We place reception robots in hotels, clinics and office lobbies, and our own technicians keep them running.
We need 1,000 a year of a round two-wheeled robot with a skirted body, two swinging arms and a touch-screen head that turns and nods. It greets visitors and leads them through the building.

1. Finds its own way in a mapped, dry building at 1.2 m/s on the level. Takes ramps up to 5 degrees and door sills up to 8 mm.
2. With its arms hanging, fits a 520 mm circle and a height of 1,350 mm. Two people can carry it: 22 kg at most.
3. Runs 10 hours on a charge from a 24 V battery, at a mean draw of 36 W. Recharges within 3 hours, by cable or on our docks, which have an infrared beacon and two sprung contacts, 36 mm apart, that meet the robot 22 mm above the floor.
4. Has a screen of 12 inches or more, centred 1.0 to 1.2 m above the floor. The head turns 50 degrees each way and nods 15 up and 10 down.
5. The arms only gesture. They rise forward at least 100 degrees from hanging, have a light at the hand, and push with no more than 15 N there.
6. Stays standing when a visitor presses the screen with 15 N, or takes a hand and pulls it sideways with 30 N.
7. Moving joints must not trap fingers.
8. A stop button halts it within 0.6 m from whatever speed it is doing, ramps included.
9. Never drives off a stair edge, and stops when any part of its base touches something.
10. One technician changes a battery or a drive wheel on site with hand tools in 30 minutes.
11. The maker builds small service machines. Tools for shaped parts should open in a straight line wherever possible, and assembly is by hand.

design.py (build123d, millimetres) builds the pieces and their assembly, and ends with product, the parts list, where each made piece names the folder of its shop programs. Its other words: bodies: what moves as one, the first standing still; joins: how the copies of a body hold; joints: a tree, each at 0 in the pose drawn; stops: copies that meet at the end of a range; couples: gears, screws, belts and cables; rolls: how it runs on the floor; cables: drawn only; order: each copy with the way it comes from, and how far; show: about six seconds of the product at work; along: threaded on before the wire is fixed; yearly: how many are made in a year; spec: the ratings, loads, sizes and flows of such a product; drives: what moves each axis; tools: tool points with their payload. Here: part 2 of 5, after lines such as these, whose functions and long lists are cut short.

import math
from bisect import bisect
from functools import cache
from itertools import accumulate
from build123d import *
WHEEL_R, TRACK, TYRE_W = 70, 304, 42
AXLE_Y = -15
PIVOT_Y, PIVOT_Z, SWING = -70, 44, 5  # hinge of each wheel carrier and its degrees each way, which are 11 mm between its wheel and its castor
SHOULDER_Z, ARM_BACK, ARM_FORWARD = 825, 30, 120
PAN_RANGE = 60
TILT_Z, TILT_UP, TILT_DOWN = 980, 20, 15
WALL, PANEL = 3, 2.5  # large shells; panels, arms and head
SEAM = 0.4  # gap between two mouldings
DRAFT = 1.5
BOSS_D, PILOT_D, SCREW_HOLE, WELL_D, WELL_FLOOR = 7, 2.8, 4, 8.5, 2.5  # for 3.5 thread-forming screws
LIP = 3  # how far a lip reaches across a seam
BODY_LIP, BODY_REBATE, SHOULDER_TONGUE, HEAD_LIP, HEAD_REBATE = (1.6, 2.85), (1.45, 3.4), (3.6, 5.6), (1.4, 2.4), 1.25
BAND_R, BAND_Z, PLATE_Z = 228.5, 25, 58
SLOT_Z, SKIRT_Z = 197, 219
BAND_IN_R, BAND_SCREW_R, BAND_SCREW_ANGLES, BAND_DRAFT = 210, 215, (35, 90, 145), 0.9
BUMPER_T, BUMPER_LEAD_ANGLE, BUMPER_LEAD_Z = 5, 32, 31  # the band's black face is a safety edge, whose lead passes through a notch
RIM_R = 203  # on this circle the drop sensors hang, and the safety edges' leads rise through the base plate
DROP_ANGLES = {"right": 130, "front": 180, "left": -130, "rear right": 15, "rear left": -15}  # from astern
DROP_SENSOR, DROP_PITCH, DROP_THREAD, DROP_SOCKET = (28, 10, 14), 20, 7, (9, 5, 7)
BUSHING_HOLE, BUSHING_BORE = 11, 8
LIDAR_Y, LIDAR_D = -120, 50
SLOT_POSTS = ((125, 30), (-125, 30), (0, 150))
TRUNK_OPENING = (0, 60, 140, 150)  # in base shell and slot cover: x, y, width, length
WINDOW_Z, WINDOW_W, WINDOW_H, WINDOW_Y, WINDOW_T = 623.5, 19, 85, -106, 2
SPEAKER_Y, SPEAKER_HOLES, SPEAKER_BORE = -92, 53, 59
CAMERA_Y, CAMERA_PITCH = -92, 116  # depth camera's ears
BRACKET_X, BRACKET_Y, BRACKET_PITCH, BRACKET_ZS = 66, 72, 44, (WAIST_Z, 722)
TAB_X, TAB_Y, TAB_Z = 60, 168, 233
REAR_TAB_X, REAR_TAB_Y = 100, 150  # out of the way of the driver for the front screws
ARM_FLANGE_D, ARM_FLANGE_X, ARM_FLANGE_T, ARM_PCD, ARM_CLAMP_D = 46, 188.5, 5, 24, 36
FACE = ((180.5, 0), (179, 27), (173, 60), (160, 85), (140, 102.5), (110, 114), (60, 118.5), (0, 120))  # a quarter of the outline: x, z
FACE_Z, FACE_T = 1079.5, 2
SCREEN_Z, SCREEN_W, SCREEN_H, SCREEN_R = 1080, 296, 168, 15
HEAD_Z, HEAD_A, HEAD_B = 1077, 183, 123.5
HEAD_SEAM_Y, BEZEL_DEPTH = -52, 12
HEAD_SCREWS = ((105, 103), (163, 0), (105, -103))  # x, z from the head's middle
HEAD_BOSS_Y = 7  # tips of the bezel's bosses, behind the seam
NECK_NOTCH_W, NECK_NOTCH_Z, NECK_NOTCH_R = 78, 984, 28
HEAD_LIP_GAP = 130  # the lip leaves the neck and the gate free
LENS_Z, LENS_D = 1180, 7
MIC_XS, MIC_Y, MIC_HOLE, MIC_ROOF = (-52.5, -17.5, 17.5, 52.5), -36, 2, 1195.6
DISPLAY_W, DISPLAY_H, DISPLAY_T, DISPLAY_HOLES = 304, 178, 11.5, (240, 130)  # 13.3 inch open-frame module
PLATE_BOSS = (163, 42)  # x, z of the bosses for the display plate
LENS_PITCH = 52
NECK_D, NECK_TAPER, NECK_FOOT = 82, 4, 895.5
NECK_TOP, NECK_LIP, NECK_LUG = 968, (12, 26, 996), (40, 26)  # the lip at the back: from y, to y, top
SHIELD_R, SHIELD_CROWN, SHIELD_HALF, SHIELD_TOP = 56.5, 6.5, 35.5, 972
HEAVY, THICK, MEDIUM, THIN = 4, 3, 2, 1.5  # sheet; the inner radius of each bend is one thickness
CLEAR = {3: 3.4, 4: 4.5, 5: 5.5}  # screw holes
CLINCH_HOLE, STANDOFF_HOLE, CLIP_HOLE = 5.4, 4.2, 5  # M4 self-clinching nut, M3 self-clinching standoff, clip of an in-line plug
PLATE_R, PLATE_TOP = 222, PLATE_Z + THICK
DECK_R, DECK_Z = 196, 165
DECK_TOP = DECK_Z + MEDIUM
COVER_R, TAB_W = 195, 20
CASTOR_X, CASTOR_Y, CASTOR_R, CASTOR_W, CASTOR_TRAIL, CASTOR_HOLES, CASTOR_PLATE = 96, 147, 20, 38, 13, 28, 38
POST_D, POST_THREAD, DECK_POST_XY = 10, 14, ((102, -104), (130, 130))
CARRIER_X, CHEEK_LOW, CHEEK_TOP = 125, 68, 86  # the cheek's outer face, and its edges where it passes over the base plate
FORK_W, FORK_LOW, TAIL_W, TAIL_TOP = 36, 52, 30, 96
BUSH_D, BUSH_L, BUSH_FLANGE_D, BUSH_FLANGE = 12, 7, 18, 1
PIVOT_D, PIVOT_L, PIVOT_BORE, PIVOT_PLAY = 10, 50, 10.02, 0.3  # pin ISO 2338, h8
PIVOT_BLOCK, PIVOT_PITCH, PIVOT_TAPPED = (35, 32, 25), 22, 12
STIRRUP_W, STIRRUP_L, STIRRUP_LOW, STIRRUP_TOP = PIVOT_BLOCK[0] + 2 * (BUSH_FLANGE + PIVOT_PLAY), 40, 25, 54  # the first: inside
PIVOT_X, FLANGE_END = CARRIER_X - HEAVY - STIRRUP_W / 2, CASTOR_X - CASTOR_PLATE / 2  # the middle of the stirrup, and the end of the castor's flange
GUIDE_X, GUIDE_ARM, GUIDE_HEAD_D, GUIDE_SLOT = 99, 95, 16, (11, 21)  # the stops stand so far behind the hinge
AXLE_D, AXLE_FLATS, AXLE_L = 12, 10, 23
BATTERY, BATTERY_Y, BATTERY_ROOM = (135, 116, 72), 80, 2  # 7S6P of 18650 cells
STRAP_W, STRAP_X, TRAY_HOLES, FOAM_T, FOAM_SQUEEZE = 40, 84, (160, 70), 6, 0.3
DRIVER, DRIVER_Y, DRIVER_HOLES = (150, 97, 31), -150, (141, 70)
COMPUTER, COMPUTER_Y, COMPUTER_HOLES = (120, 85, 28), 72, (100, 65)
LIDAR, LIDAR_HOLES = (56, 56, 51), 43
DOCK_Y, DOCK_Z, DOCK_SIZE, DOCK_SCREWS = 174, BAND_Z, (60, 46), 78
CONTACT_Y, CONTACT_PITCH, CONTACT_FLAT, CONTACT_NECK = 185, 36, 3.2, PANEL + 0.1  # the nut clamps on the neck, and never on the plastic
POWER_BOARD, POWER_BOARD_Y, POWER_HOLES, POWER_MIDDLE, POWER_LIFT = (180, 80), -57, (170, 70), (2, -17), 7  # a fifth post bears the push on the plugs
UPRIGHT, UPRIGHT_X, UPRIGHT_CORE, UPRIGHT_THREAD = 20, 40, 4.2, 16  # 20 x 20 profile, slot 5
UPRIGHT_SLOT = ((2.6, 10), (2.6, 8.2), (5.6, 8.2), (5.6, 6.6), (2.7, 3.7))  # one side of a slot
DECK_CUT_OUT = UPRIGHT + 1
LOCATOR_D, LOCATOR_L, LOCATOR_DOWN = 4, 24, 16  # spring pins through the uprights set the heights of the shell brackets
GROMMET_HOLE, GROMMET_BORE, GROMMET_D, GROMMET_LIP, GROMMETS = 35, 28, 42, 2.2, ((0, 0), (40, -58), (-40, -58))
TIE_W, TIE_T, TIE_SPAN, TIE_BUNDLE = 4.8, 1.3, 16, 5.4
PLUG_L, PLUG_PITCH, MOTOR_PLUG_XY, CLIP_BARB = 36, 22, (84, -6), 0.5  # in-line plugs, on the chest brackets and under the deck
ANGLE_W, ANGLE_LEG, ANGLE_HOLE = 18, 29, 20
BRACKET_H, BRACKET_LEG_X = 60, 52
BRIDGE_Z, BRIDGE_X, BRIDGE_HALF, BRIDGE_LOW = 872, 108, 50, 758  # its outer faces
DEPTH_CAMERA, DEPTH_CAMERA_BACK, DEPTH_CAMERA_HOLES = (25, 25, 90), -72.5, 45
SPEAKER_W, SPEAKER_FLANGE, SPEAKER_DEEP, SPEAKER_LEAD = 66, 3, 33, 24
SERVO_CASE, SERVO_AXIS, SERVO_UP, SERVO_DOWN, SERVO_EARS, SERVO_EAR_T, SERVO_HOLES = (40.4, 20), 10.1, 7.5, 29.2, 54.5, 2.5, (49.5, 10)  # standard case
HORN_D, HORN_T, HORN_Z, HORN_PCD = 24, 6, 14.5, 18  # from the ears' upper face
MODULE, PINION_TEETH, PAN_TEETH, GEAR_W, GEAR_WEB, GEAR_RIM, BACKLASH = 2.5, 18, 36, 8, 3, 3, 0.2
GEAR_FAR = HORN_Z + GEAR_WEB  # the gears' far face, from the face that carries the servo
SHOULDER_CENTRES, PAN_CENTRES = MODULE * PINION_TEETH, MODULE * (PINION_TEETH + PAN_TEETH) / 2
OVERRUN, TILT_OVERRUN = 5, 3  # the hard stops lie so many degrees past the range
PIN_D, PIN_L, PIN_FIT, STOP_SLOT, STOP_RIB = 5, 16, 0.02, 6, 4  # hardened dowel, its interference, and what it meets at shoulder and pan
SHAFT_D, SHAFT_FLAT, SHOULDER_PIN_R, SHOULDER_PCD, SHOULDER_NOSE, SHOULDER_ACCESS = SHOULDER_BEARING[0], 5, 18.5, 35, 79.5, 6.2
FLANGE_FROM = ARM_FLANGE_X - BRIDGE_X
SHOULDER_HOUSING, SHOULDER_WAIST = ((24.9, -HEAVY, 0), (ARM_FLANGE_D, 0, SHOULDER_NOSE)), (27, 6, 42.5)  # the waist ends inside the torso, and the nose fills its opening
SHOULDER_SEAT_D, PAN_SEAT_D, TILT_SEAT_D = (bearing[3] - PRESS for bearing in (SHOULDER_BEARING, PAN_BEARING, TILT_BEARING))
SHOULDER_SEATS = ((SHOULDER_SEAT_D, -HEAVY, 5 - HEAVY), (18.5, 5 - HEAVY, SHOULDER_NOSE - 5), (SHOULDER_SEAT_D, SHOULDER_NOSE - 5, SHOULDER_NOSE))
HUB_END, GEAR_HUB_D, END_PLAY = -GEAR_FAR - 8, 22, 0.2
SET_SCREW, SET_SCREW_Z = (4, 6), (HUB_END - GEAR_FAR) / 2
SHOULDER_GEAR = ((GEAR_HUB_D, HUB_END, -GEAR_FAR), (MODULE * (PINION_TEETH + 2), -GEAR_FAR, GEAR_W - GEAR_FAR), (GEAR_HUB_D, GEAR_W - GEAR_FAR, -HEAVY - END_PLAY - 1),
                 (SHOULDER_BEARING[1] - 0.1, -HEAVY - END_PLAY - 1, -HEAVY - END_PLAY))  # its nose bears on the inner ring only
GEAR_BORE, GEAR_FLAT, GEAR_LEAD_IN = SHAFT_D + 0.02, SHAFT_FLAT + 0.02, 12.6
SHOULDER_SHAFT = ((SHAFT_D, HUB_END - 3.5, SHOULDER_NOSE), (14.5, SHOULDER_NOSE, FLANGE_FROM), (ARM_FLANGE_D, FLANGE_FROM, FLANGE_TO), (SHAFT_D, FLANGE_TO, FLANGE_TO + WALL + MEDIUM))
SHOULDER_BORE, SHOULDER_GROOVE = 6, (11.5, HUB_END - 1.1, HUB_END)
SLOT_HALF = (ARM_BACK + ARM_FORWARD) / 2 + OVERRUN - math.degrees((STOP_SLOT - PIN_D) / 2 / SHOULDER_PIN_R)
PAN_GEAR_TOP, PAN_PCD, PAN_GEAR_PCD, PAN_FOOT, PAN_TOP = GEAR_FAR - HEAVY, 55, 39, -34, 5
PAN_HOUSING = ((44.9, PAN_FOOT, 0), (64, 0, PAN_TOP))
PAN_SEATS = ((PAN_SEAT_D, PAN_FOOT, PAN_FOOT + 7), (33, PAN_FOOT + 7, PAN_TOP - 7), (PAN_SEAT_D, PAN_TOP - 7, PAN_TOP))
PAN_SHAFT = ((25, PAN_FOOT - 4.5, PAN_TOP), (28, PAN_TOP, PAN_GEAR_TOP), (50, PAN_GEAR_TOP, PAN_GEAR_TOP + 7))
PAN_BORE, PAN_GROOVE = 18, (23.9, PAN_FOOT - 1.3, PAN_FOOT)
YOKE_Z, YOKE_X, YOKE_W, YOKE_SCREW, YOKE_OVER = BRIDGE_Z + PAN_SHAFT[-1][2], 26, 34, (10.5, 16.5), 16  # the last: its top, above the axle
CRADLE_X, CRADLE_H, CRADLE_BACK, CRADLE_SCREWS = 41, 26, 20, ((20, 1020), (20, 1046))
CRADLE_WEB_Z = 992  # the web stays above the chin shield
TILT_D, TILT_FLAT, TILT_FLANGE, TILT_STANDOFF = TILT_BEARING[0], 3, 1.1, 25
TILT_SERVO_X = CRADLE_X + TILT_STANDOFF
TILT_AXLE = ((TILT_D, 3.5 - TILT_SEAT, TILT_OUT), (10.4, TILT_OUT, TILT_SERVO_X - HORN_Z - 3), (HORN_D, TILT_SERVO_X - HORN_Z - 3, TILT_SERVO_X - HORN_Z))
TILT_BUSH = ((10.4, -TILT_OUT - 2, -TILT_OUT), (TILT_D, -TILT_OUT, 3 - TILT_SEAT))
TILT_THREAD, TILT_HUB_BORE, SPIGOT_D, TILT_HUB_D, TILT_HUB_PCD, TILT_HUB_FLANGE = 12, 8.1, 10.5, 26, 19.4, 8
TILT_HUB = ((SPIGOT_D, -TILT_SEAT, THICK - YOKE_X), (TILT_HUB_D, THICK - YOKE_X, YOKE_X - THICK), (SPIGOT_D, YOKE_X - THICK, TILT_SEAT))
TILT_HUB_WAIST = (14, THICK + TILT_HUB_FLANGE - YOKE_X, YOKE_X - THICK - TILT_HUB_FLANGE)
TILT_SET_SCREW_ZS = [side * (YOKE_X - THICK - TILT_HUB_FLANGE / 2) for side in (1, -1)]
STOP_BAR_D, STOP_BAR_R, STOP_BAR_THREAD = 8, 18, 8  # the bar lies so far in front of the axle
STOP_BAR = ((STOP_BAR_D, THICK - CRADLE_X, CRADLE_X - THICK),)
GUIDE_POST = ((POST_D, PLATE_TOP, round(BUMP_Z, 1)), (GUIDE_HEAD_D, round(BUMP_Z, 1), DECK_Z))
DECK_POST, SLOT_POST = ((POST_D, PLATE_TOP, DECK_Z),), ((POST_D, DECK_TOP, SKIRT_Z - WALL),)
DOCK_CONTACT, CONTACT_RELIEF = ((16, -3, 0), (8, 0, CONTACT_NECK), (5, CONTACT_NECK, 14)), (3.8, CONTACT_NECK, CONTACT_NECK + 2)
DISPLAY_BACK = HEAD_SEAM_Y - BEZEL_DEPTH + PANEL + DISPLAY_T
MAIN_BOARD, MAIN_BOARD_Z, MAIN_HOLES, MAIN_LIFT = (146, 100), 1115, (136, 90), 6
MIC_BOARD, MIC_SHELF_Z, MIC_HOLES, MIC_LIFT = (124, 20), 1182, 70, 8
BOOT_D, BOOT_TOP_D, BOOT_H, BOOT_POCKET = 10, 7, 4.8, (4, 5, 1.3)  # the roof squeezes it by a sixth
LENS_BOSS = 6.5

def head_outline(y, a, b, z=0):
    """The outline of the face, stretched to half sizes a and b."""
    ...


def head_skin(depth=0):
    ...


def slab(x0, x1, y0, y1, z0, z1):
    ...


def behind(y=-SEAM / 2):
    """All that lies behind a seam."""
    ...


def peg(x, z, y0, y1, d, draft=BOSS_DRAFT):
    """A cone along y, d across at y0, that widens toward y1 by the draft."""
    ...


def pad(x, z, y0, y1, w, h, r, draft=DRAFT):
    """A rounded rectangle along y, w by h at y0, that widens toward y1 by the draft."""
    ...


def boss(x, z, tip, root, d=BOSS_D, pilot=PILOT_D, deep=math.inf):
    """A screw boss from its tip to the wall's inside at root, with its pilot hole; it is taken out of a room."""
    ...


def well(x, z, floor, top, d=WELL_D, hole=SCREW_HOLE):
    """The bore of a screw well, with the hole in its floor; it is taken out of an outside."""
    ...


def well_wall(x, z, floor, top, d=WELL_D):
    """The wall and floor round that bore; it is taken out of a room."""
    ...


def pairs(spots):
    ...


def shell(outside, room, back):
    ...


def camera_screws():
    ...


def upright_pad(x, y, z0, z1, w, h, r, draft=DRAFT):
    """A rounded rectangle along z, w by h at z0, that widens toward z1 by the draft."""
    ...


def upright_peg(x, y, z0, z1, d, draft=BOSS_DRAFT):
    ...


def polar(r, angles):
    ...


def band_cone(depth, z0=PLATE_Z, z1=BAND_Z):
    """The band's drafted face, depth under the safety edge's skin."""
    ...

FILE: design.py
@cache
def base_band_form():
    """The rear half; the front one is the same piece. It backs the safety edge."""
    with BuildPart() as outside:
        add(band_cone(BUMPER_T))
        chamfer(outside.edges().group_by(Axis.Z)[-1], 0.5)
        add(upright_peg(0, 0, PLATE_Z - WALL - 1, PLATE_Z + 1, 2 * BAND_IN_R, DRAFT), mode=Mode.SUBTRACT)
        add([upright_peg(x, y, PLATE_Z - WALL - 1, PLATE_Z + 1, 4.5, 0) for x, y in polar(BAND_SCREW_R, BAND_SCREW_ANGLES)], mode=Mode.SUBTRACT)
        add(slab(-300, 300, -300, SEAM / 2, 0, 100), mode=Mode.SUBTRACT)
    with BuildPart() as room:
        add(band_cone(BUMPER_T + WALL, PLATE_Z - WALL, BAND_Z - 1))
        add(upright_pad(BAND_R - BUMPER_T, 0, BUMPER_LEAD_Z + 4, BAND_Z - 1, 12, 8, 1, 3).rotate(Axis.Z, BUMPER_LEAD_ANGLE))  # notch for the lead
        rib = upright_pad(BAND_R - BUMPER_T - 7, 0, PLATE_Z - 20, PLATE_Z, 11, 1.4, 0.5, 0.6)
        add([rib.rotate(Axis.Z, angle) for angle in range(10, 180, 32)], mode=Mode.SUBTRACT)
    return outside.part, room.part, slab(-300, 300, -300, 300, -50, BAND_Z)


def make_base_band():
    return shell(*base_band_form())


def neck_lugs():
    return [NECK_LUG, (-NECK_LUG[0], -NECK_LUG[1])]


def chin_shield(depth):
    """A quarter of a crowned drum about the tilt axis, depth under its skin."""
    half, r = SHIELD_HALF - depth, SHIELD_R - depth
    x, y = half - r * math.tan(math.radians(DRAFT)), SHIELD_CROWN - r
    with BuildPart() as drum:
        with BuildSketch(Plane.XY.offset(TILT_Z)) as section:
            with BuildLine():
                ThreePointArc((-x, y), (0, -r), (x, y))
                Polyline((x, y), (half, 0), (-half, 0), (-x, y))
            make_face()
            fillet(section.vertices().group_by(Axis.Y)[0], 4 - depth)
        revolve(axis=Axis((0, 0, TILT_Z), (1, 0, 0)), revolution_arc=90)
    return drum.part


def neck_cone(depth, z0, z1):
    return upright_peg(0, 0, z0, z1, NECK_D - 2 * depth - 2 * (z0 - NECK_FOOT) * math.tan(math.radians(NECK_TAPER)), -NECK_TAPER)


def above_neck():
    """The shield in front and the lip at the back rise into the head; the sides stay under the tilt hub's screws."""
    start, end, top = NECK_LIP
    with BuildPart() as above:
        with BuildSketch(Plane.YZ):
            Polygon((-90, SHIELD_TOP), (-32, SHIELD_TOP), (-26, NECK_TOP), (start, NECK_TOP), (end, top), (90, top), (90, top + 9), (-90, top + 9), align=None)
        extrude(amount=90, both=True)
    return above.part


@cache
def neck_sleeve_form():
    top = NECK_LIP[2] + 1
    with BuildPart() as outside:
        add([neck_cone(0, NECK_FOOT, top), chin_shield(0)])
        add(above_neck(), mode=Mode.SUBTRACT)
        with BuildSketch(Plane.XY.offset(NECK_FOOT)):
            with Locations(Rot(0, 0, math.degrees(math.atan2(NECK_LUG[1], NECK_LUG[0])))):
                SlotCenterToCenter(2 * math.hypot(*NECK_LUG), 11)
            with Locations(neck_lugs()):
                Circle(1.7, mode=Mode.SUBTRACT)
        extrude(amount=PANEL)
    return outside.part, neck_cone(PANEL, NECK_FOOT - 1, top + 1) + chin_shield(PANEL), slab(-100, 100, -100, 100, NECK_FOOT - 60, NECK_FOOT)


def make_neck_sleeve():
    return shell(*neck_sleeve_form())


def head_screws():
    return pairs(HEAD_SCREWS)


def plate_bosses():
    return pairs([(PLATE_BOSS[0], SCREEN_Z - HEAD_Z + up * PLATE_BOSS[1]) for up in (1, -1)])


def lens_screws():
    return pairs([(LENS_PITCH / 2, LENS_Z - HEAD_Z)])


def lip_gap(less):
    return slab(less - HEAD_LIP_GAP / 2, HEAD_LIP_GAP / 2 - less, -9, 9, -2 * HEAD_B, 0)


@cache
def head_bezel_form():
    """Its origin is the middle of the head's seam."""
    floor, lean = PANEL - BEZEL_DEPTH, BEZEL_DEPTH * math.tan(math.radians(2))
    outer, inner = (head_outline(-0.6, HEAD_A - depth, HEAD_B - depth) for depth in HEAD_LIP)
    lip = Solid.extrude(Face(outer, [inner]), (0, LIP + SEAM, 0)) - lip_gap(0)
    with BuildPart() as outside:
        add(Solid.make_loft([head_outline(-BEZEL_DEPTH, HEAD_A - lean, HEAD_B - lean), head_outline(0, HEAD_A, HEAD_B)], ruled=True))
        extrude(Face(head_outline(-1, HEAD_A - HEAD_LIP[0] / 2, HEAD_B - HEAD_LIP[0] / 2)), LIP + 2, dir=(0, 1, 0))  # the room leaves the lip of this
        add([peg(x, z, -2, HEAD_BOSS_Y + 1, 10, 0) for x, z in head_screws() + plate_bosses()])
        add(pad(0, SCREEN_Z - HEAD_Z, floor + 1, -BEZEL_DEPTH - 1, SCREEN_W + 1, SCREEN_H + 1, SCREEN_R), mode=Mode.SUBTRACT)
        add(peg(0, LENS_Z - HEAD_Z, floor + 1, -BEZEL_DEPTH - 1, LENS_D + 1), mode=Mode.SUBTRACT)
    with BuildPart() as room:
        add(Solid.make_loft([head_outline(floor, HEAD_A - PANEL - lean, HEAD_B - PANEL - lean), head_outline(1, HEAD_A - PANEL, HEAD_B - PANEL)], ruled=True))
        add(behind() - lip)
        add([boss(x, z, HEAD_BOSS_Y, floor) for x, z in head_screws()], mode=Mode.SUBTRACT)
        add([boss(x, z, DISPLAY_BACK - HEAD_SEAM_Y, floor) for x, z in plate_bosses()], mode=Mode.SUBTRACT)
        add([boss(x, z, floor + LENS_BOSS, floor, 4.8, 1.7) for x, z in lens_screws()], mode=Mode.SUBTRACT)
    return outside.part, room.part, behind(HEAD_BOSS_Y + 5)


def make_head_bezel():
    return shell(*head_bezel_form())


@cache
def head_shell_form():
    """Its origin is the middle of the head's seam."""
    wells = [(x, z, -HEAD_BOSS_Y - WELL_FLOOR, -95) for x, z in head_screws()]
    with BuildPart() as outside:
        add(head_skin())
        add([well(*spot) for spot in wells], mode=Mode.SUBTRACT)
        add([pad(0, 8 * k, -100, -115, 84, 3, 1.2) for k in range(-3, 4)], mode=Mode.SUBTRACT)  # vents
    with BuildPart() as room:
        add(head_skin(PANEL))
        add([well_wall(*spot) for spot in wells], mode=Mode.SUBTRACT)
        add([pad(x, MIC_ROOF - HEAD_Z + 4, y, end, BOOT_D, 8, 1, slope) for x, y in mic_ports() for end, slope in ((-60, 3), (2, -3))], mode=Mode.SUBTRACT)  # seats of the boots
        add(pad(0, NECK_NOTCH_Z - HEAD_Z - 40, -112, 1, NECK_NOTCH_W - 2, 80, NECK_NOTCH_R, 0.5))  # notch for the neck
        add(Solid.extrude(Face(head_outline(0.5, HEAD_A - HEAD_REBATE, HEAD_B - HEAD_REBATE)), (0, -LIP - 0.7, 0)) - lip_gap(0.5))  # rebate for the bezel's lip
    return outside.part, room.part, behind()


def mic_ports():
    return [(x, HEAD_SEAM_Y - MIC_Y) for x in MIC_XS]


def make_head_shell():
    with BuildPart() as back:
        add(shell(*head_shell_form()))
        add([upright_peg(x, y, HEAD_B - 8, HEAD_B + 1, MIC_HOLE, 0) for x, y in mic_ports()], mode=Mode.SUBTRACT)
    return back.part


def make_microphone_boot():
    """Goes over one microphone, and ducts it to its port in the head's roof."""
    with BuildPart() as boot:
        Cone(BOOT_D / 2, BOOT_TOP_D / 2, BOOT_H, align=OVER)
        fillet(boot.edges().group_by(Axis.Z)[-1], 1)
        with BuildSketch():
            RectangleRounded(*BOOT_POCKET[:2], 0.5)
        extrude(amount=BOOT_POCKET[2], mode=Mode.SUBTRACT)
        holes(Plane.XY, [(0, 0)], MIC_HOLE)
    return boot.part


def make_face_cover():
    """Lies flat, its origin in the middle of the face."""
    with BuildPart() as cover:
        with BuildSketch():
            add(Face(head_outline(0, FACE[0][0], FACE[-1][1]).rotate(Axis.X, -90)))
            with Locations((0, SCREEN_Z - FACE_Z)):
                RectangleRounded(SCREEN_W, SCREEN_H, SCREEN_R, mode=Mode.SUBTRACT)
            with Locations((0, LENS_Z - FACE_Z)):
                Circle(LENS_D / 2, mode=Mode.SUBTRACT)
        extrude(amount=FACE_T, dir=(0, 0, 1))
    return cover.part


# ================================================================ sheet metal
UNDER, OVER = (Align.CENTER, Align.CENTER, Align.MAX), (Align.CENTER, Align.CENTER, Align.MIN)


def grid(w, h, x=0, y=0):
    return [(x + i * w / 2, y + j * h / 2) for j in (1, -1) for i in (1, -1)]


def folded(t, *line):
    """The section of a sheet along its middle line, with square bends of inner radius t."""
    line = [Vector(*point) for point in line]
    lefts = [Vector(0, 0, 1).cross(b - a).normalized() for a, b in zip(line, line[1:])]
    mitres = [lefts[0], *(a + b for a, b in zip(lefts, lefts[1:])), lefts[-1]]
    sides = {side: [point + mitre * (side * t / 2) for point, mitre in zip(line, mitres)] for side in (1, -1)}
    section = Face(Wire.make_polygon(sides[-1] + sides[1][::-1]))
    for k in range(1, len(line) - 1):
        for side, points in sides.items():
            inner = side * lefts[k - 1].cross(lefts[k]).Z > 0
            section = section.fillet_2d(t if inner else 2 * t, [section.vertices().sort_by_distance(points[k])[0]])
    return section


def holes(plane, spots, d, depth=None):
    """Holes in the piece that is being built: through all, or so deep to each side of the plane."""
    with Locations([plane.location * Pos(*spot) for spot in spots]):
        Cylinder(d / 2, 2 * (depth or 1500), mode=Mode.SUBTRACT)


def round_corners(piece, axis, along, at, r):
    """Rounds the short edges parallel to axis whose middle lies at that place along another axis."""
    fillet(piece.edges().filter_by(axis).filter_by_position(along, at - 0.01, at + 0.01), r)


CASTORS = grid(2 * CASTOR_X, 2 * CASTOR_Y)
CASTOR_SCREWS = [grid(CASTOR_HOLES, CASTOR_HOLES, x, y) for x, y in CASTORS]  # the rear castors' first
REAR_CASTOR_SCREWS = CASTOR_SCREWS[0] + CASTOR_SCREWS[1]
DROPS, BUSHINGS = [Rot(0, 0, angle) * Pos(0, RIM_R) for angle in DROP_ANGLES.values()], polar(RIM_R, (BUMPER_LEAD_ANGLE, BUMPER_LEAD_ANGLE + 180))
DROP_HOLES = pairs([(DROP_PITCH / 2, 0)])
DROP_SCREWS = [tuple((place * Pos(*hole)).position)[:2] for place in DROPS for hole in DROP_HOLES]
GUIDES, DECK_POSTS = pairs([(GUIDE_X, PIVOT_Y + GUIDE_ARM)]), pairs(DECK_POST_XY)
PIVOT_BLOCKS, MOTOR_PLUGS = pairs([(PIVOT_X, PIVOT_Y)]), pairs([MOTOR_PLUG_XY])
PIVOT_SCREWS = [(x, y + end * PIVOT_PITCH / 2) for x, y in PIVOT_BLOCKS for end in (1, -1)]
UPRIGHTS = pairs([(UPRIGHT_X, 0)])
BAND_SCREWS = polar(BAND_SCREW_R, [angle + half for half in (0, 180) for angle in BAND_SCREW_ANGLES])
POWER_POSTS = [*grid(*POWER_HOLES), POWER_MIDDLE]
DRIVER_SCREWS, POWER_SCREWS = grid(*DRIVER_HOLES, y=DRIVER_Y), [(x, POWER_BOARD_Y + y) for x, y in POWER_POSTS]
STRAP_SCREWS, TRAY_SCREWS, DOCK_EARS = grid(2 * STRAP_X, STRAP_W - 18, y=BATTERY_Y), grid(*TRAY_HOLES, y=BATTERY_Y), pairs([(DOCK_SCREWS / 2, DOCK_Y)])
ANGLE_FEET = pairs([(UPRIGHT_X + UPRIGHT / 2 + ANGLE_HOLE, 0)])
LIDAR_SCREWS, COMPUTER_SCREWS = grid(LIDAR_HOLES, LIDAR_HOLES, y=LIDAR_Y), grid(*COMPUTER_HOLES, y=COMPUTER_Y)


def make_base_plate():
    with BuildPart() as plate:
        with BuildSketch(Plane.XY.offset(PLATE_Z)):
            Circle(PLATE_R)
            for side in (1, -1):
                with BuildSketch(mode=Mode.SUBTRACT) as bay:  # wheel and axle nut
                    with Locations((side * (TRACK / 2 - 3), AXLE_Y)):
                        Rectangle(TYRE_W + 18, 2 * WHEEL_R + 20)
                    with Locations((side * (CARRIER_X - 13), AXLE_Y)):
                        Rectangle(30, 44)
                    fillet(bay.vertices(), 5)
            with Locations(pairs([((FLANGE_END + CARRIER_X) / 2, -CASTOR_Y)])):  # the front castors swing in these
                RectangleRounded(CARRIER_X - FLANGE_END + 4, CASTOR_PLATE + 8, 3, mode=Mode.SUBTRACT)
            with Locations(DROPS):
                RectangleRounded(DROP_SOCKET[0] + 1, DROP_SOCKET[1] + 1, 1, mode=Mode.SUBTRACT)
            with Locations((0, DOCK_Y)):
                RectangleRounded(DOCK_SIZE[0] - 6, DOCK_SIZE[1] - 4, 5, mode=Mode.SUBTRACT)
            with Locations((0, BATTERY_Y)):  # the battery comes out this way
                RectangleRounded(BATTERY[0] + 2 * BATTERY_ROOM, BATTERY[1] + 2 * (BATTERY_ROOM + MEDIUM), 3, mode=Mode.SUBTRACT)
        extrude(amount=THICK)
        holes(Plane.XY, GUIDES + DECK_POSTS + UPRIGHTS + PIVOT_SCREWS, CLEAR[5])
        holes(Plane.XY, DROP_SCREWS, CLEAR[3])
        holes(Plane.XY, BUSHINGS, BUSHING_HOLE)
        holes(Plane.XY, REAR_CASTOR_SCREWS + BAND_SCREWS + DRIVER_SCREWS + STRAP_SCREWS + TRAY_SCREWS + DOCK_EARS, CLINCH_HOLE)
        holes(Plane.XY, POWER_SCREWS, STANDOFF_HOLE)
    return plate.part


def make_deck():
    with BuildPart() as deck:
        with BuildSketch(Plane.XY.offset(DECK_Z)):
            Circle(DECK_R)
            with Locations(UPRIGHTS):
                Rectangle(DECK_CUT_OUT, DECK_CUT_OUT, mode=Mode.SUBTRACT)
            with Locations(pairs([(72, -138)])):  # lightening holes, which let the air through
                Circle(28, mode=Mode.SUBTRACT)
            with Locations(pairs([(160, -10), (72, 148)])):
                Circle(18, mode=Mode.SUBTRACT)
        extrude(amount=MEDIUM)
        holes(Plane.XY, GROMMETS, GROMMET_HOLE)
        holes(Plane.XY, GUIDES + DECK_POSTS + list(SLOT_POSTS), CLEAR[5])
        holes(Plane.XY, ANGLE_FEET, CLINCH_HOLE)
        holes(Plane.XY, MOTOR_PLUGS, CLIP_HOLE)
        holes(Plane.XY, LIDAR_SCREWS + COMPUTER_SCREWS, CLEAR[3])
    return deck.part


def make_slot_cover():
    """The roof of the lidar's slot; its four tabs hold the hem of the skirt."""
    tabs, mid = pairs([(TAB_X, -1, TAB_Y), (REAR_TAB_X, 1, REAR_TAB_Y)]), SKIRT_Z + THIN / 2
    with BuildPart() as cover:
        with BuildSketch(Plane.XY.offset(SKIRT_Z)):
            Circle(COVER_R)
            with Locations([(x, way * (face - 4 * THIN + 20)) for x, way, face in tabs]):
                RectangleRounded(TAB_W + 6, 40, 1, mode=Mode.SUBTRACT)
            with Locations(TRUNK_OPENING[:2]):
                RectangleRounded(*TRUNK_OPENING[2:], 10, mode=Mode.SUBTRACT)
            with Locations(pairs([(122, 88)])):
                Circle(30, mode=Mode.SUBTRACT)
        extrude(amount=THIN)
        for x, way, face in tabs:
            tab = folded(THIN, (way * (face - 4 * THIN - 1), mid), (way * (face - THIN / 2), mid), (way * (face - THIN / 2), TAB_Z + 8))
            extrude(Plane.YZ.offset(x) * tab, TAB_W / 2, both=True)
        holes(Plane.XY, SLOT_POSTS, CLEAR[5])
        holes(Plane.XZ.offset(TAB_Y), pairs([(TAB_X, TAB_Z)]), SCREW_HOLE, 5)
        holes(Plane.XZ.offset(-REAR_TAB_Y), pairs([(REAR_TAB_X, TAB_Z)]), CLINCH_HOLE, 5)
    return cover.part


def make_wheel_carrier_left():
    """A rocker. A flange in front carries the castor, a stirrup under the base plate the hinge, and the tail meets the stops.
    The fork in its cheek takes the axle by its flats, so that the wheel drops out."""
    cheek, leg, half = CARRIER_X - HEAVY / 2, PIVOT_X - (STIRRUP_W + HEAVY) / 2, AXLE_FLATS / 2 + 0.15
    flange, sole, tab = PLATE_Z + HEAVY / 2, STIRRUP_LOW + HEAVY / 2, TAIL_TOP - HEAVY / 2
    nose, tail, tab_end = -CASTOR_Y - CASTOR_PLATE / 2, PIVOT_Y + GUIDE_ARM + TAIL_W / 2, GUIDE_X - GUIDE_SLOT[0]
    fore, aft, heel, root = PIVOT_Y - STIRRUP_L / 2, PIVOT_Y + STIRRUP_L / 2, AXLE_Y + FORK_W / 2, STIRRUP_LOW + 3 * HEAVY
    with BuildPart() as carrier:
        with BuildSketch(Plane.YZ.offset(cheek)) as outline:
            Polygon((nose, CHEEK_LOW), (fore, CHEEK_LOW), (fore, root), (aft, root), (aft, FORK_LOW), (heel, FORK_LOW), (heel, WHEEL_R - 6),
                    (tail, CHEEK_TOP - 8), (tail, CHEEK_TOP), (nose, CHEEK_TOP), align=None)
            corners = ((fore, CHEEK_LOW), (aft, FORK_LOW), (heel, FORK_LOW), (heel, WHEEL_R - 6), (tail, CHEEK_TOP - 8), (nose, CHEEK_TOP))
            fillet([corner for corner in outline.vertices() if any(math.dist((corner.X, corner.Y), spot) < 0.01 for spot in corners)], 5)
        extrude(amount=HEAVY / 2, both=True)
        for y, width, line in ((-CASTOR_Y, CASTOR_PLATE, ((cheek, CHEEK_LOW + 1), (cheek, flange), (FLANGE_END, flange))),
                               (PIVOT_Y, STIRRUP_L, ((cheek, root + 1), (cheek, sole), (leg, sole), (leg, STIRRUP_TOP))),
                               (PIVOT_Y + GUIDE_ARM, TAIL_W, ((cheek, CHEEK_TOP - 1), (cheek, tab), (tab_end, tab)))):
            extrude(Plane.XZ.offset(-y) * folded(HEAVY, *line), width / 2, both=True)
        round_corners(carrier, Axis.Z, Axis.X, FLANGE_END, 4)
        round_corners(carrier, Axis.Z, Axis.X, tab_end, 4)
        round_corners(carrier, Axis.X, Axis.Z, STIRRUP_TOP, 6)
        with BuildSketch(Plane.YZ):
            with Locations((AXLE_Y, WHEEL_R)):
                Circle(AXLE_D / 2 + 0.1)
                Rectangle(2 * AXLE_D, 2 * AXLE_D, align=(Align.CENTER, Align.MAX))
                Rectangle(2 * half, 4 * AXLE_D, mode=Mode.INTERSECT)
            with Locations((AXLE_Y, FORK_LOW)):
                Trapezoid(2 * half + 2, 2, 45, align=(Align.CENTER, Align.MIN))  # lead-in
        extrude(amount=CARRIER_X, mode=Mode.SUBTRACT)
        with BuildSketch(Plane.XY.offset(TAIL_TOP)):
            with Locations(GUIDES[0]):
                SlotOverall(*GUIDE_SLOT[::-1], rotation=90)
        extrude(amount=-HEAVY, mode=Mode.SUBTRACT)
        holes(Plane.YZ, [(PIVOT_Y, PIVOT_Z)], BUSH_D)
        holes(Plane.XY, PIVOT_BLOCKS[:1], SET_SCREW[0] + 3)  # for the set screw and its key
        holes(Plane.XY, CASTOR_SCREWS[2], 4)  # tapped M4
    return carrier.part


def make_wheel_carrier_right():
    with BuildPart() as carrier:
        add(make_wheel_carrier_left())
        mirror(about=Plane.YZ, mode=Mode.REPLACE)
    return carrier.part


def make_pivot_block():
    """Flat bar that hangs under the base plate, at z = 0; a set screw from below holds the carrier's pin in it."""
    with BuildPart() as block:
        Box(*PIVOT_BLOCK, align=UNDER)
        holes(Plane.YZ, [(0, PIVOT_Z - PLATE_Z)], PIVOT_BORE)
        holes(Plane.XY.offset(-PIVOT_BLOCK[2]), [(0, 0)], SET_SCREW[0], PIVOT_BLOCK[2] + PIVOT_Z - PLATE_Z)  # tapped M4
        for end in (1, -1):
            blind_thread(0, -1, 5, 0.8, PIVOT_TAPPED, end * PIVOT_PITCH / 2)
    return block.part


def make_battery_tray():
    """Screwed under the base plate; its lips stand up through the window."""
    end, mid = (BATTERY[1] + BATTERY_ROOM + MEDIUM) / 2, PLATE_Z - MEDIUM / 2
    with BuildPart() as tray:
        section = folded(MEDIUM, (-end, mid + 16), (-end, mid), (end, mid), (end, mid + 16))
        extrude(Plane.YZ * section.translate((BATTERY_Y, 0)), BATTERY[0] / 2 - 2.5, both=True)
        round_corners(tray, Axis.Y, Axis.Z, mid + 16, 4)
        with BuildSketch(Plane.XY.offset(PLATE_Z)):
            with Locations([(0, y) for x, y in TRAY_SCREWS[::2]]):
                RectangleRounded(TRAY_HOLES[0] + 16, 16, 4)
        extrude(amount=-MEDIUM)
        holes(Plane.XY, TRAY_SCREWS, CLEAR[4])
    return tray.part


def make_battery_strap():
    leg, foot, top = BATTERY[0] / 2 + BATTERY_ROOM + MEDIUM / 2, PLATE_TOP + MEDIUM / 2, PLATE_Z + BATTERY[2] + FOAM_T * (1 - FOAM_SQUEEZE) + MEDIUM / 2
    with BuildPart() as strap:
        section = folded(MEDIUM, (-STRAP_X - 8, foot), (-leg, foot), (-leg, top), (leg, top), (leg, foot), (STRAP_X + 8, foot))
        extrude(Plane.XZ.offset(-BATTERY_Y) * section, STRAP_W / 2, both=True)
        for side in (1, -1):
            round_corners(strap, Axis.Z, Axis.X, side * (STRAP_X + 8), 4)
        holes(Plane.XY, STRAP_SCREWS, CLEAR[4])
    return strap.part


def make_frame_angle():
    face = UPRIGHT_X + UPRIGHT / 2
    with BuildPart() as angle:
        section = folded(THICK, (face + THICK / 2, DECK_TOP + ANGLE_LEG), (face + THICK / 2, DECK_TOP + THICK / 2), (face + ANGLE_LEG, DECK_TOP + THICK / 2))
        extrude(Plane.XZ * section, ANGLE_W / 2, both=True)
        round_corners(angle, Axis.Z, Axis.X, face + ANGLE_LEG, 3)
        round_corners(angle, Axis.X, Axis.Z, DECK_TOP + ANGLE_LEG, 3)
        holes(Plane.XY, ANGLE_FEET[:1], CLEAR[4])
        holes(Plane.YZ, [(0, DECK_TOP + ANGLE_HOLE)], CLEAR[4])
    return angle.part

def make_shell_bracket():
    """Drawn in front, about z = 0. The front shell uses the middle holes, the rear shells nuts in the outer ones."""
    web, ear, tip = -(UPRIGHT + MEDIUM) / 2, MEDIUM / 2 - BRACKET_Y, BRACKET_X + 9
    with BuildPart() as bracket:
        section = folded(MEDIUM, (-tip, ear), (-BRACKET_LEG_X, ear), (-BRACKET_LEG_X, web), (BRACKET_LEG_X, web), (BRACKET_LEG_X, ear), (tip, ear))
        extrude(section, BRACKET_H / 2, both=True)
        for side in (1, -1):
            round_corners(bracket, Axis.Y, Axis.X, side * tip, 4)
        holes(Plane.XZ, UPRIGHTS, CLEAR[4])
        holes(Plane.XZ, pairs([(BRACKET_X, 0)]), SCREW_HOLE)
        holes(Plane.XZ, grid(2 * BRACKET_X, BRACKET_PITCH), CLINCH_HOLE)
        holes(Plane.YZ, [((web + ear) / 2, 0)], 30)
        holes(Plane.XZ, [(k * PLUG_PITCH, 0) for k in (-1, 0, 1)], CLIP_HOLE)
        with BuildSketch(Plane.XZ):  # a hole and a slot go on the uprights' pins
            with Locations((UPRIGHT_X, -LOCATOR_DOWN)):
                Circle(LOCATOR_D / 2 + 0.05)
            with Locations((-UPRIGHT_X, -LOCATOR_DOWN)):
                SlotCenterToCenter(1.5, LOCATOR_D + 0.1)
        extrude(amount=UPRIGHT, mode=Mode.SUBTRACT)
        with BuildSketch(Plane.XZ):  # for a cable tie
            with Locations((TIE_SPAN / 2, 0)):
                RectangleRounded(TIE_T + 1, TIE_W + 1.2, 0.5, align=(Align.MIN, Align.CENTER))
            mirror(about=Plane.YZ)
        extrude(amount=UPRIGHT, mode=Mode.SUBTRACT)
    return bracket.part


def at(origin, z_dir, x_dir=None):
    return Plane(origin=origin, z_dir=z_dir, x_dir=x_dir).location


def shoulder_place(side):
    """On the cheek's outer face, z outward and x up."""
    return at((side * BRIDGE_X, 0, SHOULDER_Z), (side, 0, 0), (0, 0, 1))


def shoulder_servo_place(side):
    return at((side * BRIDGE_X, 0, SHOULDER_Z - SHOULDER_CENTRES), (-side, 0, 0), (0, -1, 0))


PAN_PLACE, TILT_PLACE = Pos(0, 0, BRIDGE_Z), at((0, 0, TILT_Z), (1, 0, 0), (0, 0, 1))
PAN_SERVO_PLACE = at((PAN_CENTRES, 0, BRIDGE_Z - HEAVY), (0, 0, 1), (0, -1, 0))
TILT_SERVO_PLACE = at((TILT_SERVO_X, 0, TILT_Z), (-1, 0, 0), (0, 1, 0))
SERVO_MIDDLE = SERVO_AXIS - SERVO_CASE[0] / 2
SERVO_SCREWS, HORN_SCREWS = grid(*SERVO_HOLES, x=SERVO_MIDDLE), polar(HORN_PCD / 2, (0, 90, 180, 270))
DIAGONALS = (45, 135, 225, 315)
SHOULDER_SCREWS = polar(SHOULDER_PCD / 2, (30, 135, 225, 330))  # uneven, so that the housing goes on only with its dowel up
PAN_SCREWS, PAN_PIN, ARM_FLANGE_HOLES = polar(PAN_PCD / 2, DIAGONALS), (0, PAN_PCD / 2), polar(ARM_PCD / 2, DIAGONALS)
TILT_HUB_SCREWS = polar(TILT_HUB_PCD / 2, (145, 215))
PAN_GEAR_SCREWS, YOKE_SCREWS = polar(PAN_GEAR_PCD / 2, (0, 90, 180, 270)), grid(2 * YOKE_SCREW[0], 2 * YOKE_SCREW[1])


def make_shoulder_bridge():
    cheek, top, window = BRIDGE_X - HEAVY / 2, BRIDGE_Z - HEAVY / 2, [size + 0.6 for size in SERVO_CASE]
    with BuildPart() as bridge:
        extrude(Plane.XZ * folded(HEAVY, (-cheek, BRIDGE_LOW), (-cheek, top), (cheek, top), (cheek, BRIDGE_LOW)), BRIDGE_HALF, both=True)
        round_corners(bridge, Axis.X, Axis.Z, BRIDGE_LOW, 16)
        with BuildSketch(Plane(PAN_SERVO_PLACE)):  # window for the servo's case and horn
            Circle(HORN_D / 2 + 0.3)
            with Locations((SERVO_MIDDLE, 0)):
                RectangleRounded(*window, 1)
        extrude(amount=HEAVY, mode=Mode.SUBTRACT)
        with BuildSketch(Plane.YZ):  # a shoulder servo slides up this fork with its pinion on
            with Locations((-SERVO_MIDDLE, SHOULDER_Z - SHOULDER_CENTRES + window[1] / 2)):
                RectangleRounded(window[0], 2 * window[0], 1, align=(Align.CENTER, Align.MAX))
            with Locations((-SERVO_MIDDLE, BRIDGE_LOW)):
                Trapezoid(window[0] + 2, 2, 45, align=(Align.CENTER, Align.MIN))  # lead-in
        extrude(amount=BRIDGE_X, both=True, mode=Mode.SUBTRACT)
        for place in (shoulder_servo_place(1), shoulder_servo_place(-1), PAN_SERVO_PLACE):
            holes(Plane(place), SERVO_SCREWS, 3, 5)  # tapped M3
        holes(Plane(shoulder_place(1)), [(0, 0)], SHOULDER_HOUSING[0][0] + 0.3)
        holes(Plane(shoulder_place(1)), SHOULDER_SCREWS, 3)  # tapped M3
        with BuildSketch(Plane.XY.offset(BRIDGE_Z)):  # the notch takes the dowel, which clocks the pan housing
            Circle((PAN_HOUSING[0][0] + 0.3) / 2)
            SlotCenterPoint((0, PAN_PCD / 4), PAN_PIN, CLEAR[5])
        extrude(amount=-HEAVY, mode=Mode.SUBTRACT)
        holes(Plane.XY, PAN_SCREWS, CLEAR[3])
        holes(Plane.XY, UPRIGHTS, CLEAR[5])
    return bridge.part


def make_yoke_leg():
    """Drawn for +x; two of them and the tilt hub make the yoke."""
    leg, foot, edge, toe = YOKE_X - THICK / 2, YOKE_Z + THICK / 2, YOKE_X - 2 * THICK - 0.5, YOKE_W / 2 + THICK
    with BuildPart() as yoke:
        extrude(Plane.XZ * folded(THICK, (edge - 1, foot), (leg, foot), (leg, TILT_Z + YOKE_OVER)), YOKE_W / 2, both=True)
        round_corners(yoke, Axis.X, Axis.Z, TILT_Z + YOKE_OVER, 2)
        with BuildSketch(Plane.XY.offset(YOKE_Z)) as sole:
            with Locations((0.5, -YOKE_SCREW[1] - 7)):
                Rectangle(edge - 0.5, YOKE_SCREW[1] + 7 + toe, align=Align.MIN)
            with Locations((0.5, toe)):  # carries the sleeve
                Rectangle(NECK_LUG[0] + 6, 2 * (NECK_LUG[1] - toe), align=Align.MIN)
            fillet(sole.vertices(), 1.5)
            Circle(PAN_BORE / 2 + 0.5, mode=Mode.SUBTRACT)
        extrude(amount=THICK)
        with BuildSketch(Plane(TILT_PLACE * Pos(0, 0, YOKE_X))):  # a notch for the stop bar in each edge, as the other leg is turned round
            edge_on = TILT_OVERRUN + math.degrees(math.asin(STOP_BAR_D / 2 / STOP_BAR_R))
            Polygon((0, 0), *polar(YOKE_W, (90 - TILT_UP - edge_on, 90, 90 + TILT_DOWN + edge_on)), align=None)
            mirror(about=Plane.XZ)
            Circle(STOP_BAR_R - STOP_BAR_D / 2 - 0.8, mode=Mode.SUBTRACT)
            SlotCenterPoint((YOKE_OVER, 0), (0, 0), SPIGOT_D + 0.2)  # the hub drops in from above
            with Locations(Location((YOKE_OVER, 0), 90)):
                Trapezoid(SPIGOT_D + 2.2, 2, 45, align=(Align.CENTER, Align.MIN))  # lead-in
        extrude(amount=-THICK, mode=Mode.SUBTRACT)
        holes(Plane(TILT_PLACE), TILT_HUB_SCREWS, CLEAR[3])
        holes(Plane.XY, YOKE_SCREWS[::2], CLEAR[4])
        holes(Plane.XY, [NECK_LUG], 3)  # tapped M3
    return yoke.part


def make_arm_clamp():
    """Spreads the pull of the flange's screws over the arm's shell."""
    with BuildPart() as clamp:
        Cylinder(ARM_CLAMP_D / 2, MEDIUM, align=OVER)
        holes(Plane.XY, [(0, 0)], SHAFT_D + 0.4)
        holes(Plane.XY, ARM_FLANGE_HOLES, CLEAR[3])
    return clamp.part


def d_shape(d, flat):
    """A circle with a flat toward +x."""
    with BuildSketch(mode=Mode.PRIVATE) as shape:
        Circle(d / 2)
        with Locations((flat + d, 0)):
            Rectangle(2 * d, 2 * d, mode=Mode.SUBTRACT)
    return shape.sketch


def make_tilt_cradle():
    cheek, web = CRADLE_X - THICK / 2, DISPLAY_BACK + MEDIUM + THICK / 2
    root, low, high = web + 2 * THICK, TILT_Z - CRADLE_H / 2, CRADLE_WEB_Z + CRADLE_H
    with BuildPart() as cradle:
        extrude(Plane.XY.offset(CRADLE_WEB_Z) * folded(THICK, (-cheek, root + 1), (-cheek, web), (cheek, web), (cheek, root + 1)), CRADLE_H, dir=(0, 0, 1))
        for side in (1, -1):
            with BuildSketch(Plane.YZ.offset(side * cheek)) as flank:  # reaches down to the axle, beside the neck sleeve
                Polygon((root, high), (root, low), (CRADLE_BACK, low), (CRADLE_BACK, low + CRADLE_H), (root + 14, high), align=None)
                fillet(flank.vertices().filter_by_position(Axis.Y, low - 1, low + CRADLE_H + 1), 6)
            extrude(amount=THICK / 2, both=True)
        with BuildSketch(Plane.XZ.offset(-web)):
            with Locations((0, CRADLE_WEB_Z + 1)):
                RectangleRounded(2 * CRADLE_SCREWS[-1][0] + 20, CRADLE_SCREWS[-1][1] + 9 - CRADLE_WEB_Z, 6, align=(Align.CENTER, Align.MIN))
        extrude(amount=THICK / 2, both=True)
        holes(Plane.XZ, pairs(CRADLE_SCREWS), CLEAR[4])
        holes(Plane(TILT_PLACE), [(0, 0)], TILT_SEAT_D)
        holes(Plane(TILT_PLACE), [(0, STOP_BAR_R)], CLEAR[4])
        holes(Plane(TILT_SERVO_PLACE * Pos(0, 0, TILT_STANDOFF)), SERVO_SCREWS, 3, 5)  # tapped M3
    return cradle.part


DISPLAY_SCREWS, MAIN_SCREWS = grid(*DISPLAY_HOLES, y=SCREEN_Z), grid(*MAIN_HOLES, y=MAIN_BOARD_Z)
PLATE_SCREWS, MIC_SCREWS = [(x, HEAD_Z + z) for x, z in plate_bosses()], pairs([(MIC_HOLES / 2, MIC_Y)])


def make_display_plate():
    """Carries display, computer and, on its shelf, the microphones."""
    mid, shelf, top = DISPLAY_BACK + MEDIUM / 2, MIC_SHELF_Z - MEDIUM / 2, MAIN_BOARD_Z + MAIN_BOARD[1] / 2 + 4
    with BuildPart() as plate:
        with BuildSketch(Plane.XZ.offset(-mid)) as outline:
            with Locations((0, top)):
                Rectangle(DISPLAY_HOLES[0] + 20, top - SCREEN_Z + DISPLAY_HOLES[1] / 2 + 9, align=(Align.CENTER, Align.MAX))
            with Locations([(0, z) for x, z in PLATE_SCREWS[::2]]):
                Rectangle(2 * PLATE_BOSS[0] + 12, 16)
            fillet(outline.vertices(), 5)
            with Locations((0, MAIN_BOARD_Z - 5)):
                RectangleRounded(110, 80, 10, mode=Mode.SUBTRACT)
            with Locations(pairs([(98, SCREEN_Z)])):
                RectangleRounded(36, 100, 10, mode=Mode.SUBTRACT)
        extrude(amount=MEDIUM / 2, both=True)
        extrude(Plane.YZ * folded(MEDIUM, (mid, top - 1), (mid, shelf), (MIC_Y + 8, shelf)), MIC_HOLES / 2 + 9, both=True)
        round_corners(plate, Axis.Z, Axis.Y, MIC_Y + 8, 4)
        holes(Plane.XZ, DISPLAY_SCREWS, CLEAR[3])
        holes(Plane.XZ, PLATE_SCREWS, SCREW_HOLE)
        holes(Plane.XZ, pairs(CRADLE_SCREWS), CLINCH_HOLE)
        holes(Plane.XZ, MAIN_SCREWS, STANDOFF_HOLE)
        holes(Plane.XY, MIC_SCREWS, STANDOFF_HOLE)
    return plate.part


def make_camera_bracket():
    ear, web, leg, tip = CAMERA_Y + MEDIUM / 2, DEPTH_CAMERA_BACK + MEDIUM / 2, DEPTH_CAMERA[2] / 2 + 3, CAMERA_PITCH / 2 + 7
    with BuildPart() as bracket:
        section = folded(MEDIUM, (ear, -tip), (ear, -leg), (web, -leg), (web, leg), (ear, leg), (ear, tip))
        extrude(Plane.YZ * section.translate((0, WINDOW_Z)), 10, both=True)
        for end in (1, -1):
            round_corners(bracket, Axis.Y, Axis.Z, WINDOW_Z + end * tip, 4)
        holes(Plane.XZ, camera_screws(), SCREW_HOLE)
        holes(Plane.XZ, [(0, WINDOW_Z + end * DEPTH_CAMERA_HOLES / 2) for end in (1, -1)], CLEAR[3])
    return bracket.part


def upright_outline():
    half = UPRIGHT / 2
    side = [(half - 0.6, half), *UPRIGHT_SLOT, *((-x, y) for x, y in UPRIGHT_SLOT[::-1]), (0.6 - half, half)]
    return [(x * c - y * s, x * s + y * c) for c, s in ((1, 0), (0, 1), (-1, 0), (0, -1)) for x, y in side]


def make_upright():
    with BuildPart() as upright:
        with BuildSketch(Plane.XY.offset(PLATE_TOP)):
            Polygon(*upright_outline(), align=None)
            Circle(UPRIGHT_CORE / 2, mode=Mode.SUBTRACT)
        extrude(amount=BRIDGE_Z - HEAVY - PLATE_TOP)
        for z in (PLATE_TOP, BRIDGE_Z - HEAVY):
            holes(Plane.XY.offset(z), [(0, 0)], 5, UPRIGHT_THREAD)  # tapped M5
        holes(Plane.XZ, [(0, z - LOCATOR_DOWN) for z in BRACKET_ZS], LOCATOR_D)
    return upright.part


# ================================================================ turned pieces
def contour(steps, inside=False, lead_in=0.4):
    """(radius, z) along stepped diameters, with a chamfer on each corner that stands out."""
    sign, points = -1 if inside else 1, []
    for k, (d, z0, z1) in enumerate(steps):
        low = k == 0 or sign * (d - steps[k - 1][0]) > 0
        high = k == len(steps) - 1 or sign * (d - steps[k + 1][0]) > 0
        points += [(d / 2 - sign * lead_in, z0), (d / 2, z0 + lead_in)] if low else [(d / 2, z0)]
        points += [(d / 2, z1 - lead_in), (d / 2 - sign * lead_in, z1)] if high else [(d / 2, z1)]
    return points


def through(steps, d):
    """A plain bore from end to end."""
    return ((d, steps[0][1], steps[-1][2]),)


def turned(steps, bore=None, lead_in=0.4):
    """Revolves the steps into the piece that is being built."""
    inner = contour(bore, True, lead_in) if bore else [(0, steps[0][1]), (0, steps[-1][2])]
    with BuildSketch(Plane.XZ, mode=Mode.PRIVATE) as section:
        Polygon(*contour(steps, False, lead_in), *inner[::-1], align=None)
    revolve(section.sketch, Axis.Z)


def groove(d, z0, z1):
    add(Solid.make_cylinder(d, z1 - z0, Plane.XY.offset(z0)) - Solid.make_cylinder(d / 2, z1 - z0, Plane.XY.offset(z0)), mode=Mode.SUBTRACT)


def blind_thread(z, way, d, pitch, depth, y=0):
    """A tapped hole in an end face, drilled four pitches deeper, with its countersink."""
    core, floor = (d - pitch) / 2, depth + 4 * pitch
    points = [(0, 0), (d / 2 + 0.3, 0), (d / 2, 0.3), (d / 2, depth), (core, depth), (core, floor), (0, floor + core / math.tan(math.radians(59)))]
    with BuildSketch(Plane.XZ, mode=Mode.PRIVATE) as section:
        Polygon(*((r, z + way * h) for r, h in points[::way]), align=None)
    revolve(section.sketch.translate((0, y, 0)), Axis((0, y, 0), (0, 0, 1)), mode=Mode.SUBTRACT)


def post(steps, d=5, pitch=0.8, depth=POST_THREAD):
    with BuildPart() as piece:
        turned(steps)
        blind_thread(steps[0][1], 1, d, pitch, depth)
        blind_thread(steps[-1][2], -1, d, pitch, depth)
    return piece.part


def sleeve(steps, bore):
    with BuildPart() as piece:
        turned(steps, through(steps, bore))
    return piece.part


def make_deck_post():
    return post(DECK_POST)


def make_slot_post():
    return post(SLOT_POST)


def make_guide_post():
    """It passes through the slot in a carrier's tail; its shoulder is the upper stop, and the buffer on its foot the lower one."""
    return post(GUIDE_POST)


def make_dock_contact():
    with BuildPart() as contact:
        turned(DOCK_CONTACT)
        groove(*CONTACT_RELIEF)  # ends the M5 thread
        add(slab(CONTACT_FLAT, 20, -20, 20, 0, 20), mode=Mode.SUBTRACT)  # keeps it from turning
    return contact.part


def make_shoulder_housing():
    with BuildPart() as housing:
        turned(SHOULDER_HOUSING, SHOULDER_SEATS)
        groove(*SHOULDER_WAIST)
        holes(Plane.XY, SHOULDER_SCREWS, CLEAR[3], SHOULDER_WAIST[1] + 1)
        holes(Plane.XY.offset(SHOULDER_NOSE), SHOULDER_SCREWS, SHOULDER_ACCESS, SHOULDER_NOSE - SHOULDER_WAIST[2] + 1)  # screws and driver pass through the nose
        holes(Plane.XY.offset(SHOULDER_NOSE), [(SHOULDER_PIN_R, 0)], PIN_D - PIN_FIT, PIN_L)
    return housing.part


def make_shoulder_shaft():
    with BuildPart() as shaft:
        turned(SHOULDER_SHAFT, through(SHOULDER_SHAFT, SHOULDER_BORE))
        groove(*SHOULDER_GROOVE)
        add(slab(-20, -SHAFT_FLAT, -20, 20, -50, -HEAVY), mode=Mode.SUBTRACT)
        holes(Plane.XY, ARM_FLANGE_HOLES, 3)  # tapped M3
        with BuildSketch(Plane.XY.offset(FLANGE_FROM)):  # its ends meet the housing's dowel
            SlotArc(CenterArc((0, 0), SHOULDER_PIN_R, -SLOT_HALF, 2 * SLOT_HALF), STOP_SLOT)
        extrude(amount=ARM_FLANGE_T, dir=(0, 0, 1), mode=Mode.SUBTRACT)
    return shaft.part


def make_pan_housing():
    with BuildPart() as housing:
        turned(PAN_HOUSING, PAN_SEATS)
        holes(Plane.XY, PAN_SCREWS, 3)  # tapped M3
        holes(Plane.XY, [PAN_PIN], PIN_D - PIN_FIT)
    return housing.part


def make_pan_shaft():
    with BuildPart() as shaft:
        turned(PAN_SHAFT, through(PAN_SHAFT, PAN_BORE))
        groove(*PAN_GROOVE)
        holes(Plane.XY, PAN_GEAR_SCREWS, 3)  # tapped M3
        holes(Plane.XY, YOKE_SCREWS, 4)  # tapped M4
    return shaft.part


def make_tilt_axle():
    with BuildPart() as axle:
        turned(TILT_AXLE)
        add(slab(TILT_FLAT, 20, -20, 20, -50, YOKE_X + 2), mode=Mode.SUBTRACT)
        blind_thread(TILT_AXLE[0][1], 1, 4, 0.7, TILT_THREAD)
        holes(Plane.XY, HORN_SCREWS, CLEAR[3])
    return axle.part


def make_tilt_bush():
    return sleeve(TILT_BUSH, CLEAR[4])


def make_tilt_hub():
    """Screwed between the yoke's legs. It holds the axle by two set screws on its flat, and its spigots meet the bearings' inner rings."""
    with BuildPart() as hub:
        turned(TILT_HUB, through(TILT_HUB, TILT_HUB_BORE))
        groove(*TILT_HUB_WAIST)
        holes(Plane.XY, TILT_HUB_SCREWS, 3)  # tapped M3
        holes(Plane.YZ.offset(TILT_HUB_D / 2), [(0, z) for z in TILT_SET_SCREW_ZS], SET_SCREW[0], TILT_HUB_D / 2)  # tapped M4
    return hub.part


def make_tilt_stop_bar():
    """It also sets the width between the cradle's cheeks."""
    return post(STOP_BAR, 4, 0.7, STOP_BAR_THREAD)


# ================================================================ gears and small mouldings
def gear_outline(teeth):
    """Involute teeth of 20 degrees, the first one toward +x."""
    pitch, pressure = MODULE * teeth / 2, math.radians(20)
    base, root, tip = pitch * math.cos(pressure), pitch - 1.25 * MODULE, pitch + MODULE

    def flank(r, k, side):
        roll = math.acos(min(base / r, 1))
        half = (math.pi * MODULE - BACKLASH) / (4 * pitch) + math.tan(pressure) - pressure - math.tan(roll) + roll
        return polar(r, [360 * k / teeth + side * math.degrees(half)])[0]

    edges, radii = [], (max(base, root + 0.5), pitch, tip)
    for k in range(teeth):
        for side in (-1, 1):
            edges += [Edge.make_line(flank(root, k, side), flank(radii[0], k, side)), Edge.make_three_point_arc(*(flank(r, k, side) for r in radii))]
        edges += [Edge.make_line(flank(tip, k, -1), flank(tip, k, 1)), Edge.make_line(flank(root, k, 1), flank(root, k + 1, -1))]
    return Face(Wire(edges))


def coring(teeth, hub_r, ribs, stops=()):
    """The pockets between hub and rim, with radial ribs 2 thick at those angles; the stops are thicker, and clear the screws."""
    with BuildSketch(mode=Mode.PRIVATE) as pockets:
        Circle(MODULE * (teeth / 2 - 1.25) - GEAR_RIM)
        Circle(hub_r, mode=Mode.SUBTRACT)
        for angles, start, thick in ((ribs, 0, 2), (stops, PAN_GEAR_PCD / 2 + 4, STOP_RIB)):
            for angle in angles:
                with Locations(Rot(0, 0, angle) * Pos(start, 0)):
                    Rectangle(MODULE * teeth, thick, align=(Align.MIN, Align.CENTER), mode=Mode.SUBTRACT)
    return pockets.sketch


def make_servo_pinion():
    """The underside of its web, at z = 0, lies on the servo's horn, and six ribs centre it there."""
    with BuildPart() as pinion:
        extrude(gear_outline(PINION_TEETH).translate((0, 0, GEAR_WEB)), GEAR_W, dir=(0, 0, -1))
        extrude(coring(PINION_TEETH, HORN_D / 2 - 1, range(30, 360, 60)), GEAR_W, dir=(0, 0, -1), mode=Mode.SUBTRACT)
        Cylinder(HORN_D / 2 + 0.05, GEAR_W, align=UNDER, mode=Mode.SUBTRACT)
        holes(Plane.XY, HORN_SCREWS, 3.2)
    return pinion.part


def make_shoulder_gear():
    """Its broached bore bears on the shaft's flat from end to end, and a set screw takes up the play."""
    blank_d, nose = SHOULDER_GEAR[1][0], SHOULDER_GEAR[-1][2]
    with BuildPart() as gear:
        turned(SHOULDER_GEAR)
        gaps = Face(Wire.make_circle(blank_d)) - gear_outline(PINION_TEETH)
        extrude(gaps.translate((0, 0, -GEAR_FAR)), GEAR_W, dir=(0, 0, 1), mode=Mode.SUBTRACT)
        extrude(d_shape(GEAR_BORE, GEAR_FLAT).rotate(Axis.Z, 180), HUB_END, dir=(0, 0, 1), mode=Mode.SUBTRACT)
        with Locations((0, 0, nose)):
            Cone(GEAR_LEAD_IN / 2 - 2, GEAR_LEAD_IN / 2, 2, align=UNDER, mode=Mode.SUBTRACT)
        holes(Plane.YZ.offset(-GEAR_HUB_D / 2), [(0, SET_SCREW_Z)], SET_SCREW[0], GEAR_HUB_D / 2)  # tapped M4
    return gear.part


def make_pan_gear():
    """Its top, at z = 0, is screwed under the shaft's flange."""
    stop, seat = PAN_RANGE + OVERRUN + math.degrees(math.asin((PIN_D + STOP_RIB) / PAN_PCD)), PAN_SHAFT[1][0]
    with BuildPart() as gear:
        extrude(gear_outline(PAN_TEETH), GEAR_W, dir=(0, 0, -1))
        extrude(coring(PAN_TEETH, seat / 2 + 2.2, (205, 248, 292, 335), (90 - stop, 90 + stop)).translate((0, 0, -GEAR_WEB)), GEAR_W, dir=(0, 0, -1), mode=Mode.SUBTRACT)
        holes(Plane.XY, [(0, 0)], seat + 0.3)
        holes(Plane.XY, PAN_GEAR_SCREWS, 3.2)
    return gear.part


@cache
def dock_block_form():
    """A cup under the base plate that insulates the two contacts."""
    with BuildPart() as outside:
        add(upright_pad(0, DOCK_Y, DOCK_Z, PLATE_Z, *DOCK_SIZE, 8))
        with BuildSketch(Plane.XY.offset(PLATE_Z)):
            with Locations((0, DOCK_Y)):
                SlotCenterToCenter(DOCK_SCREWS, 14)
        extrude(amount=-PANEL)
        holes(Plane.XY, DOCK_EARS, CLEAR[4])
        for x, y in pairs([(CONTACT_PITCH / 2, CONTACT_Y)]):
            extrude(d_shape(DOCK_CONTACT[1][0] + 0.2, CONTACT_FLAT + 0.1).translate((x, y, 0)), PLATE_Z, mode=Mode.SUBTRACT)
    room = upright_pad(0, DOCK_Y, DOCK_Z + PANEL, PLATE_Z + 1, *(size - 2 * PANEL for size in DOCK_SIZE), 8 - PANEL)
    return outside.part, room, slab(-200, 200, 0, 300, PLATE_Z, 150)


def make_dock_block():
    return shell(*dock_block_form())


@cache
def speaker_box_form():
    """A cup over the speaker's back; its rim, at z = 0, lies on the speaker's flange."""
    bore, floor = SPEAKER_W - 5, -SPEAKER_DEEP - 2
    with BuildPart() as outside:
        add(upright_peg(0, 0, floor - PANEL, 0, bore + 2 * PANEL - 0.5, 1))
        fillet(outside.edges().group_by(Axis.Z)[0], 5)
        with BuildSketch():
            RectangleRounded(SPEAKER_W + 4, SPEAKER_W + 4, 8)
        extrude(amount=-PANEL)
        holes(Plane.XY, grid(SPEAKER_HOLES, SPEAKER_HOLES), SCREW_HOLE)
        holes(Plane.XY.offset(floor), [(0, -SPEAKER_LEAD)], 4, 4)  # for the lead, sealed with hot melt
    with BuildPart() as room:
        add(upright_peg(0, 0, floor, 1, bore - 0.5, 1))
        fillet(room.edges().group_by(Axis.Z)[0], 5 - PANEL)
    return outside.part, room.part, slab(-100, 100, -100, 100, 0, 60)
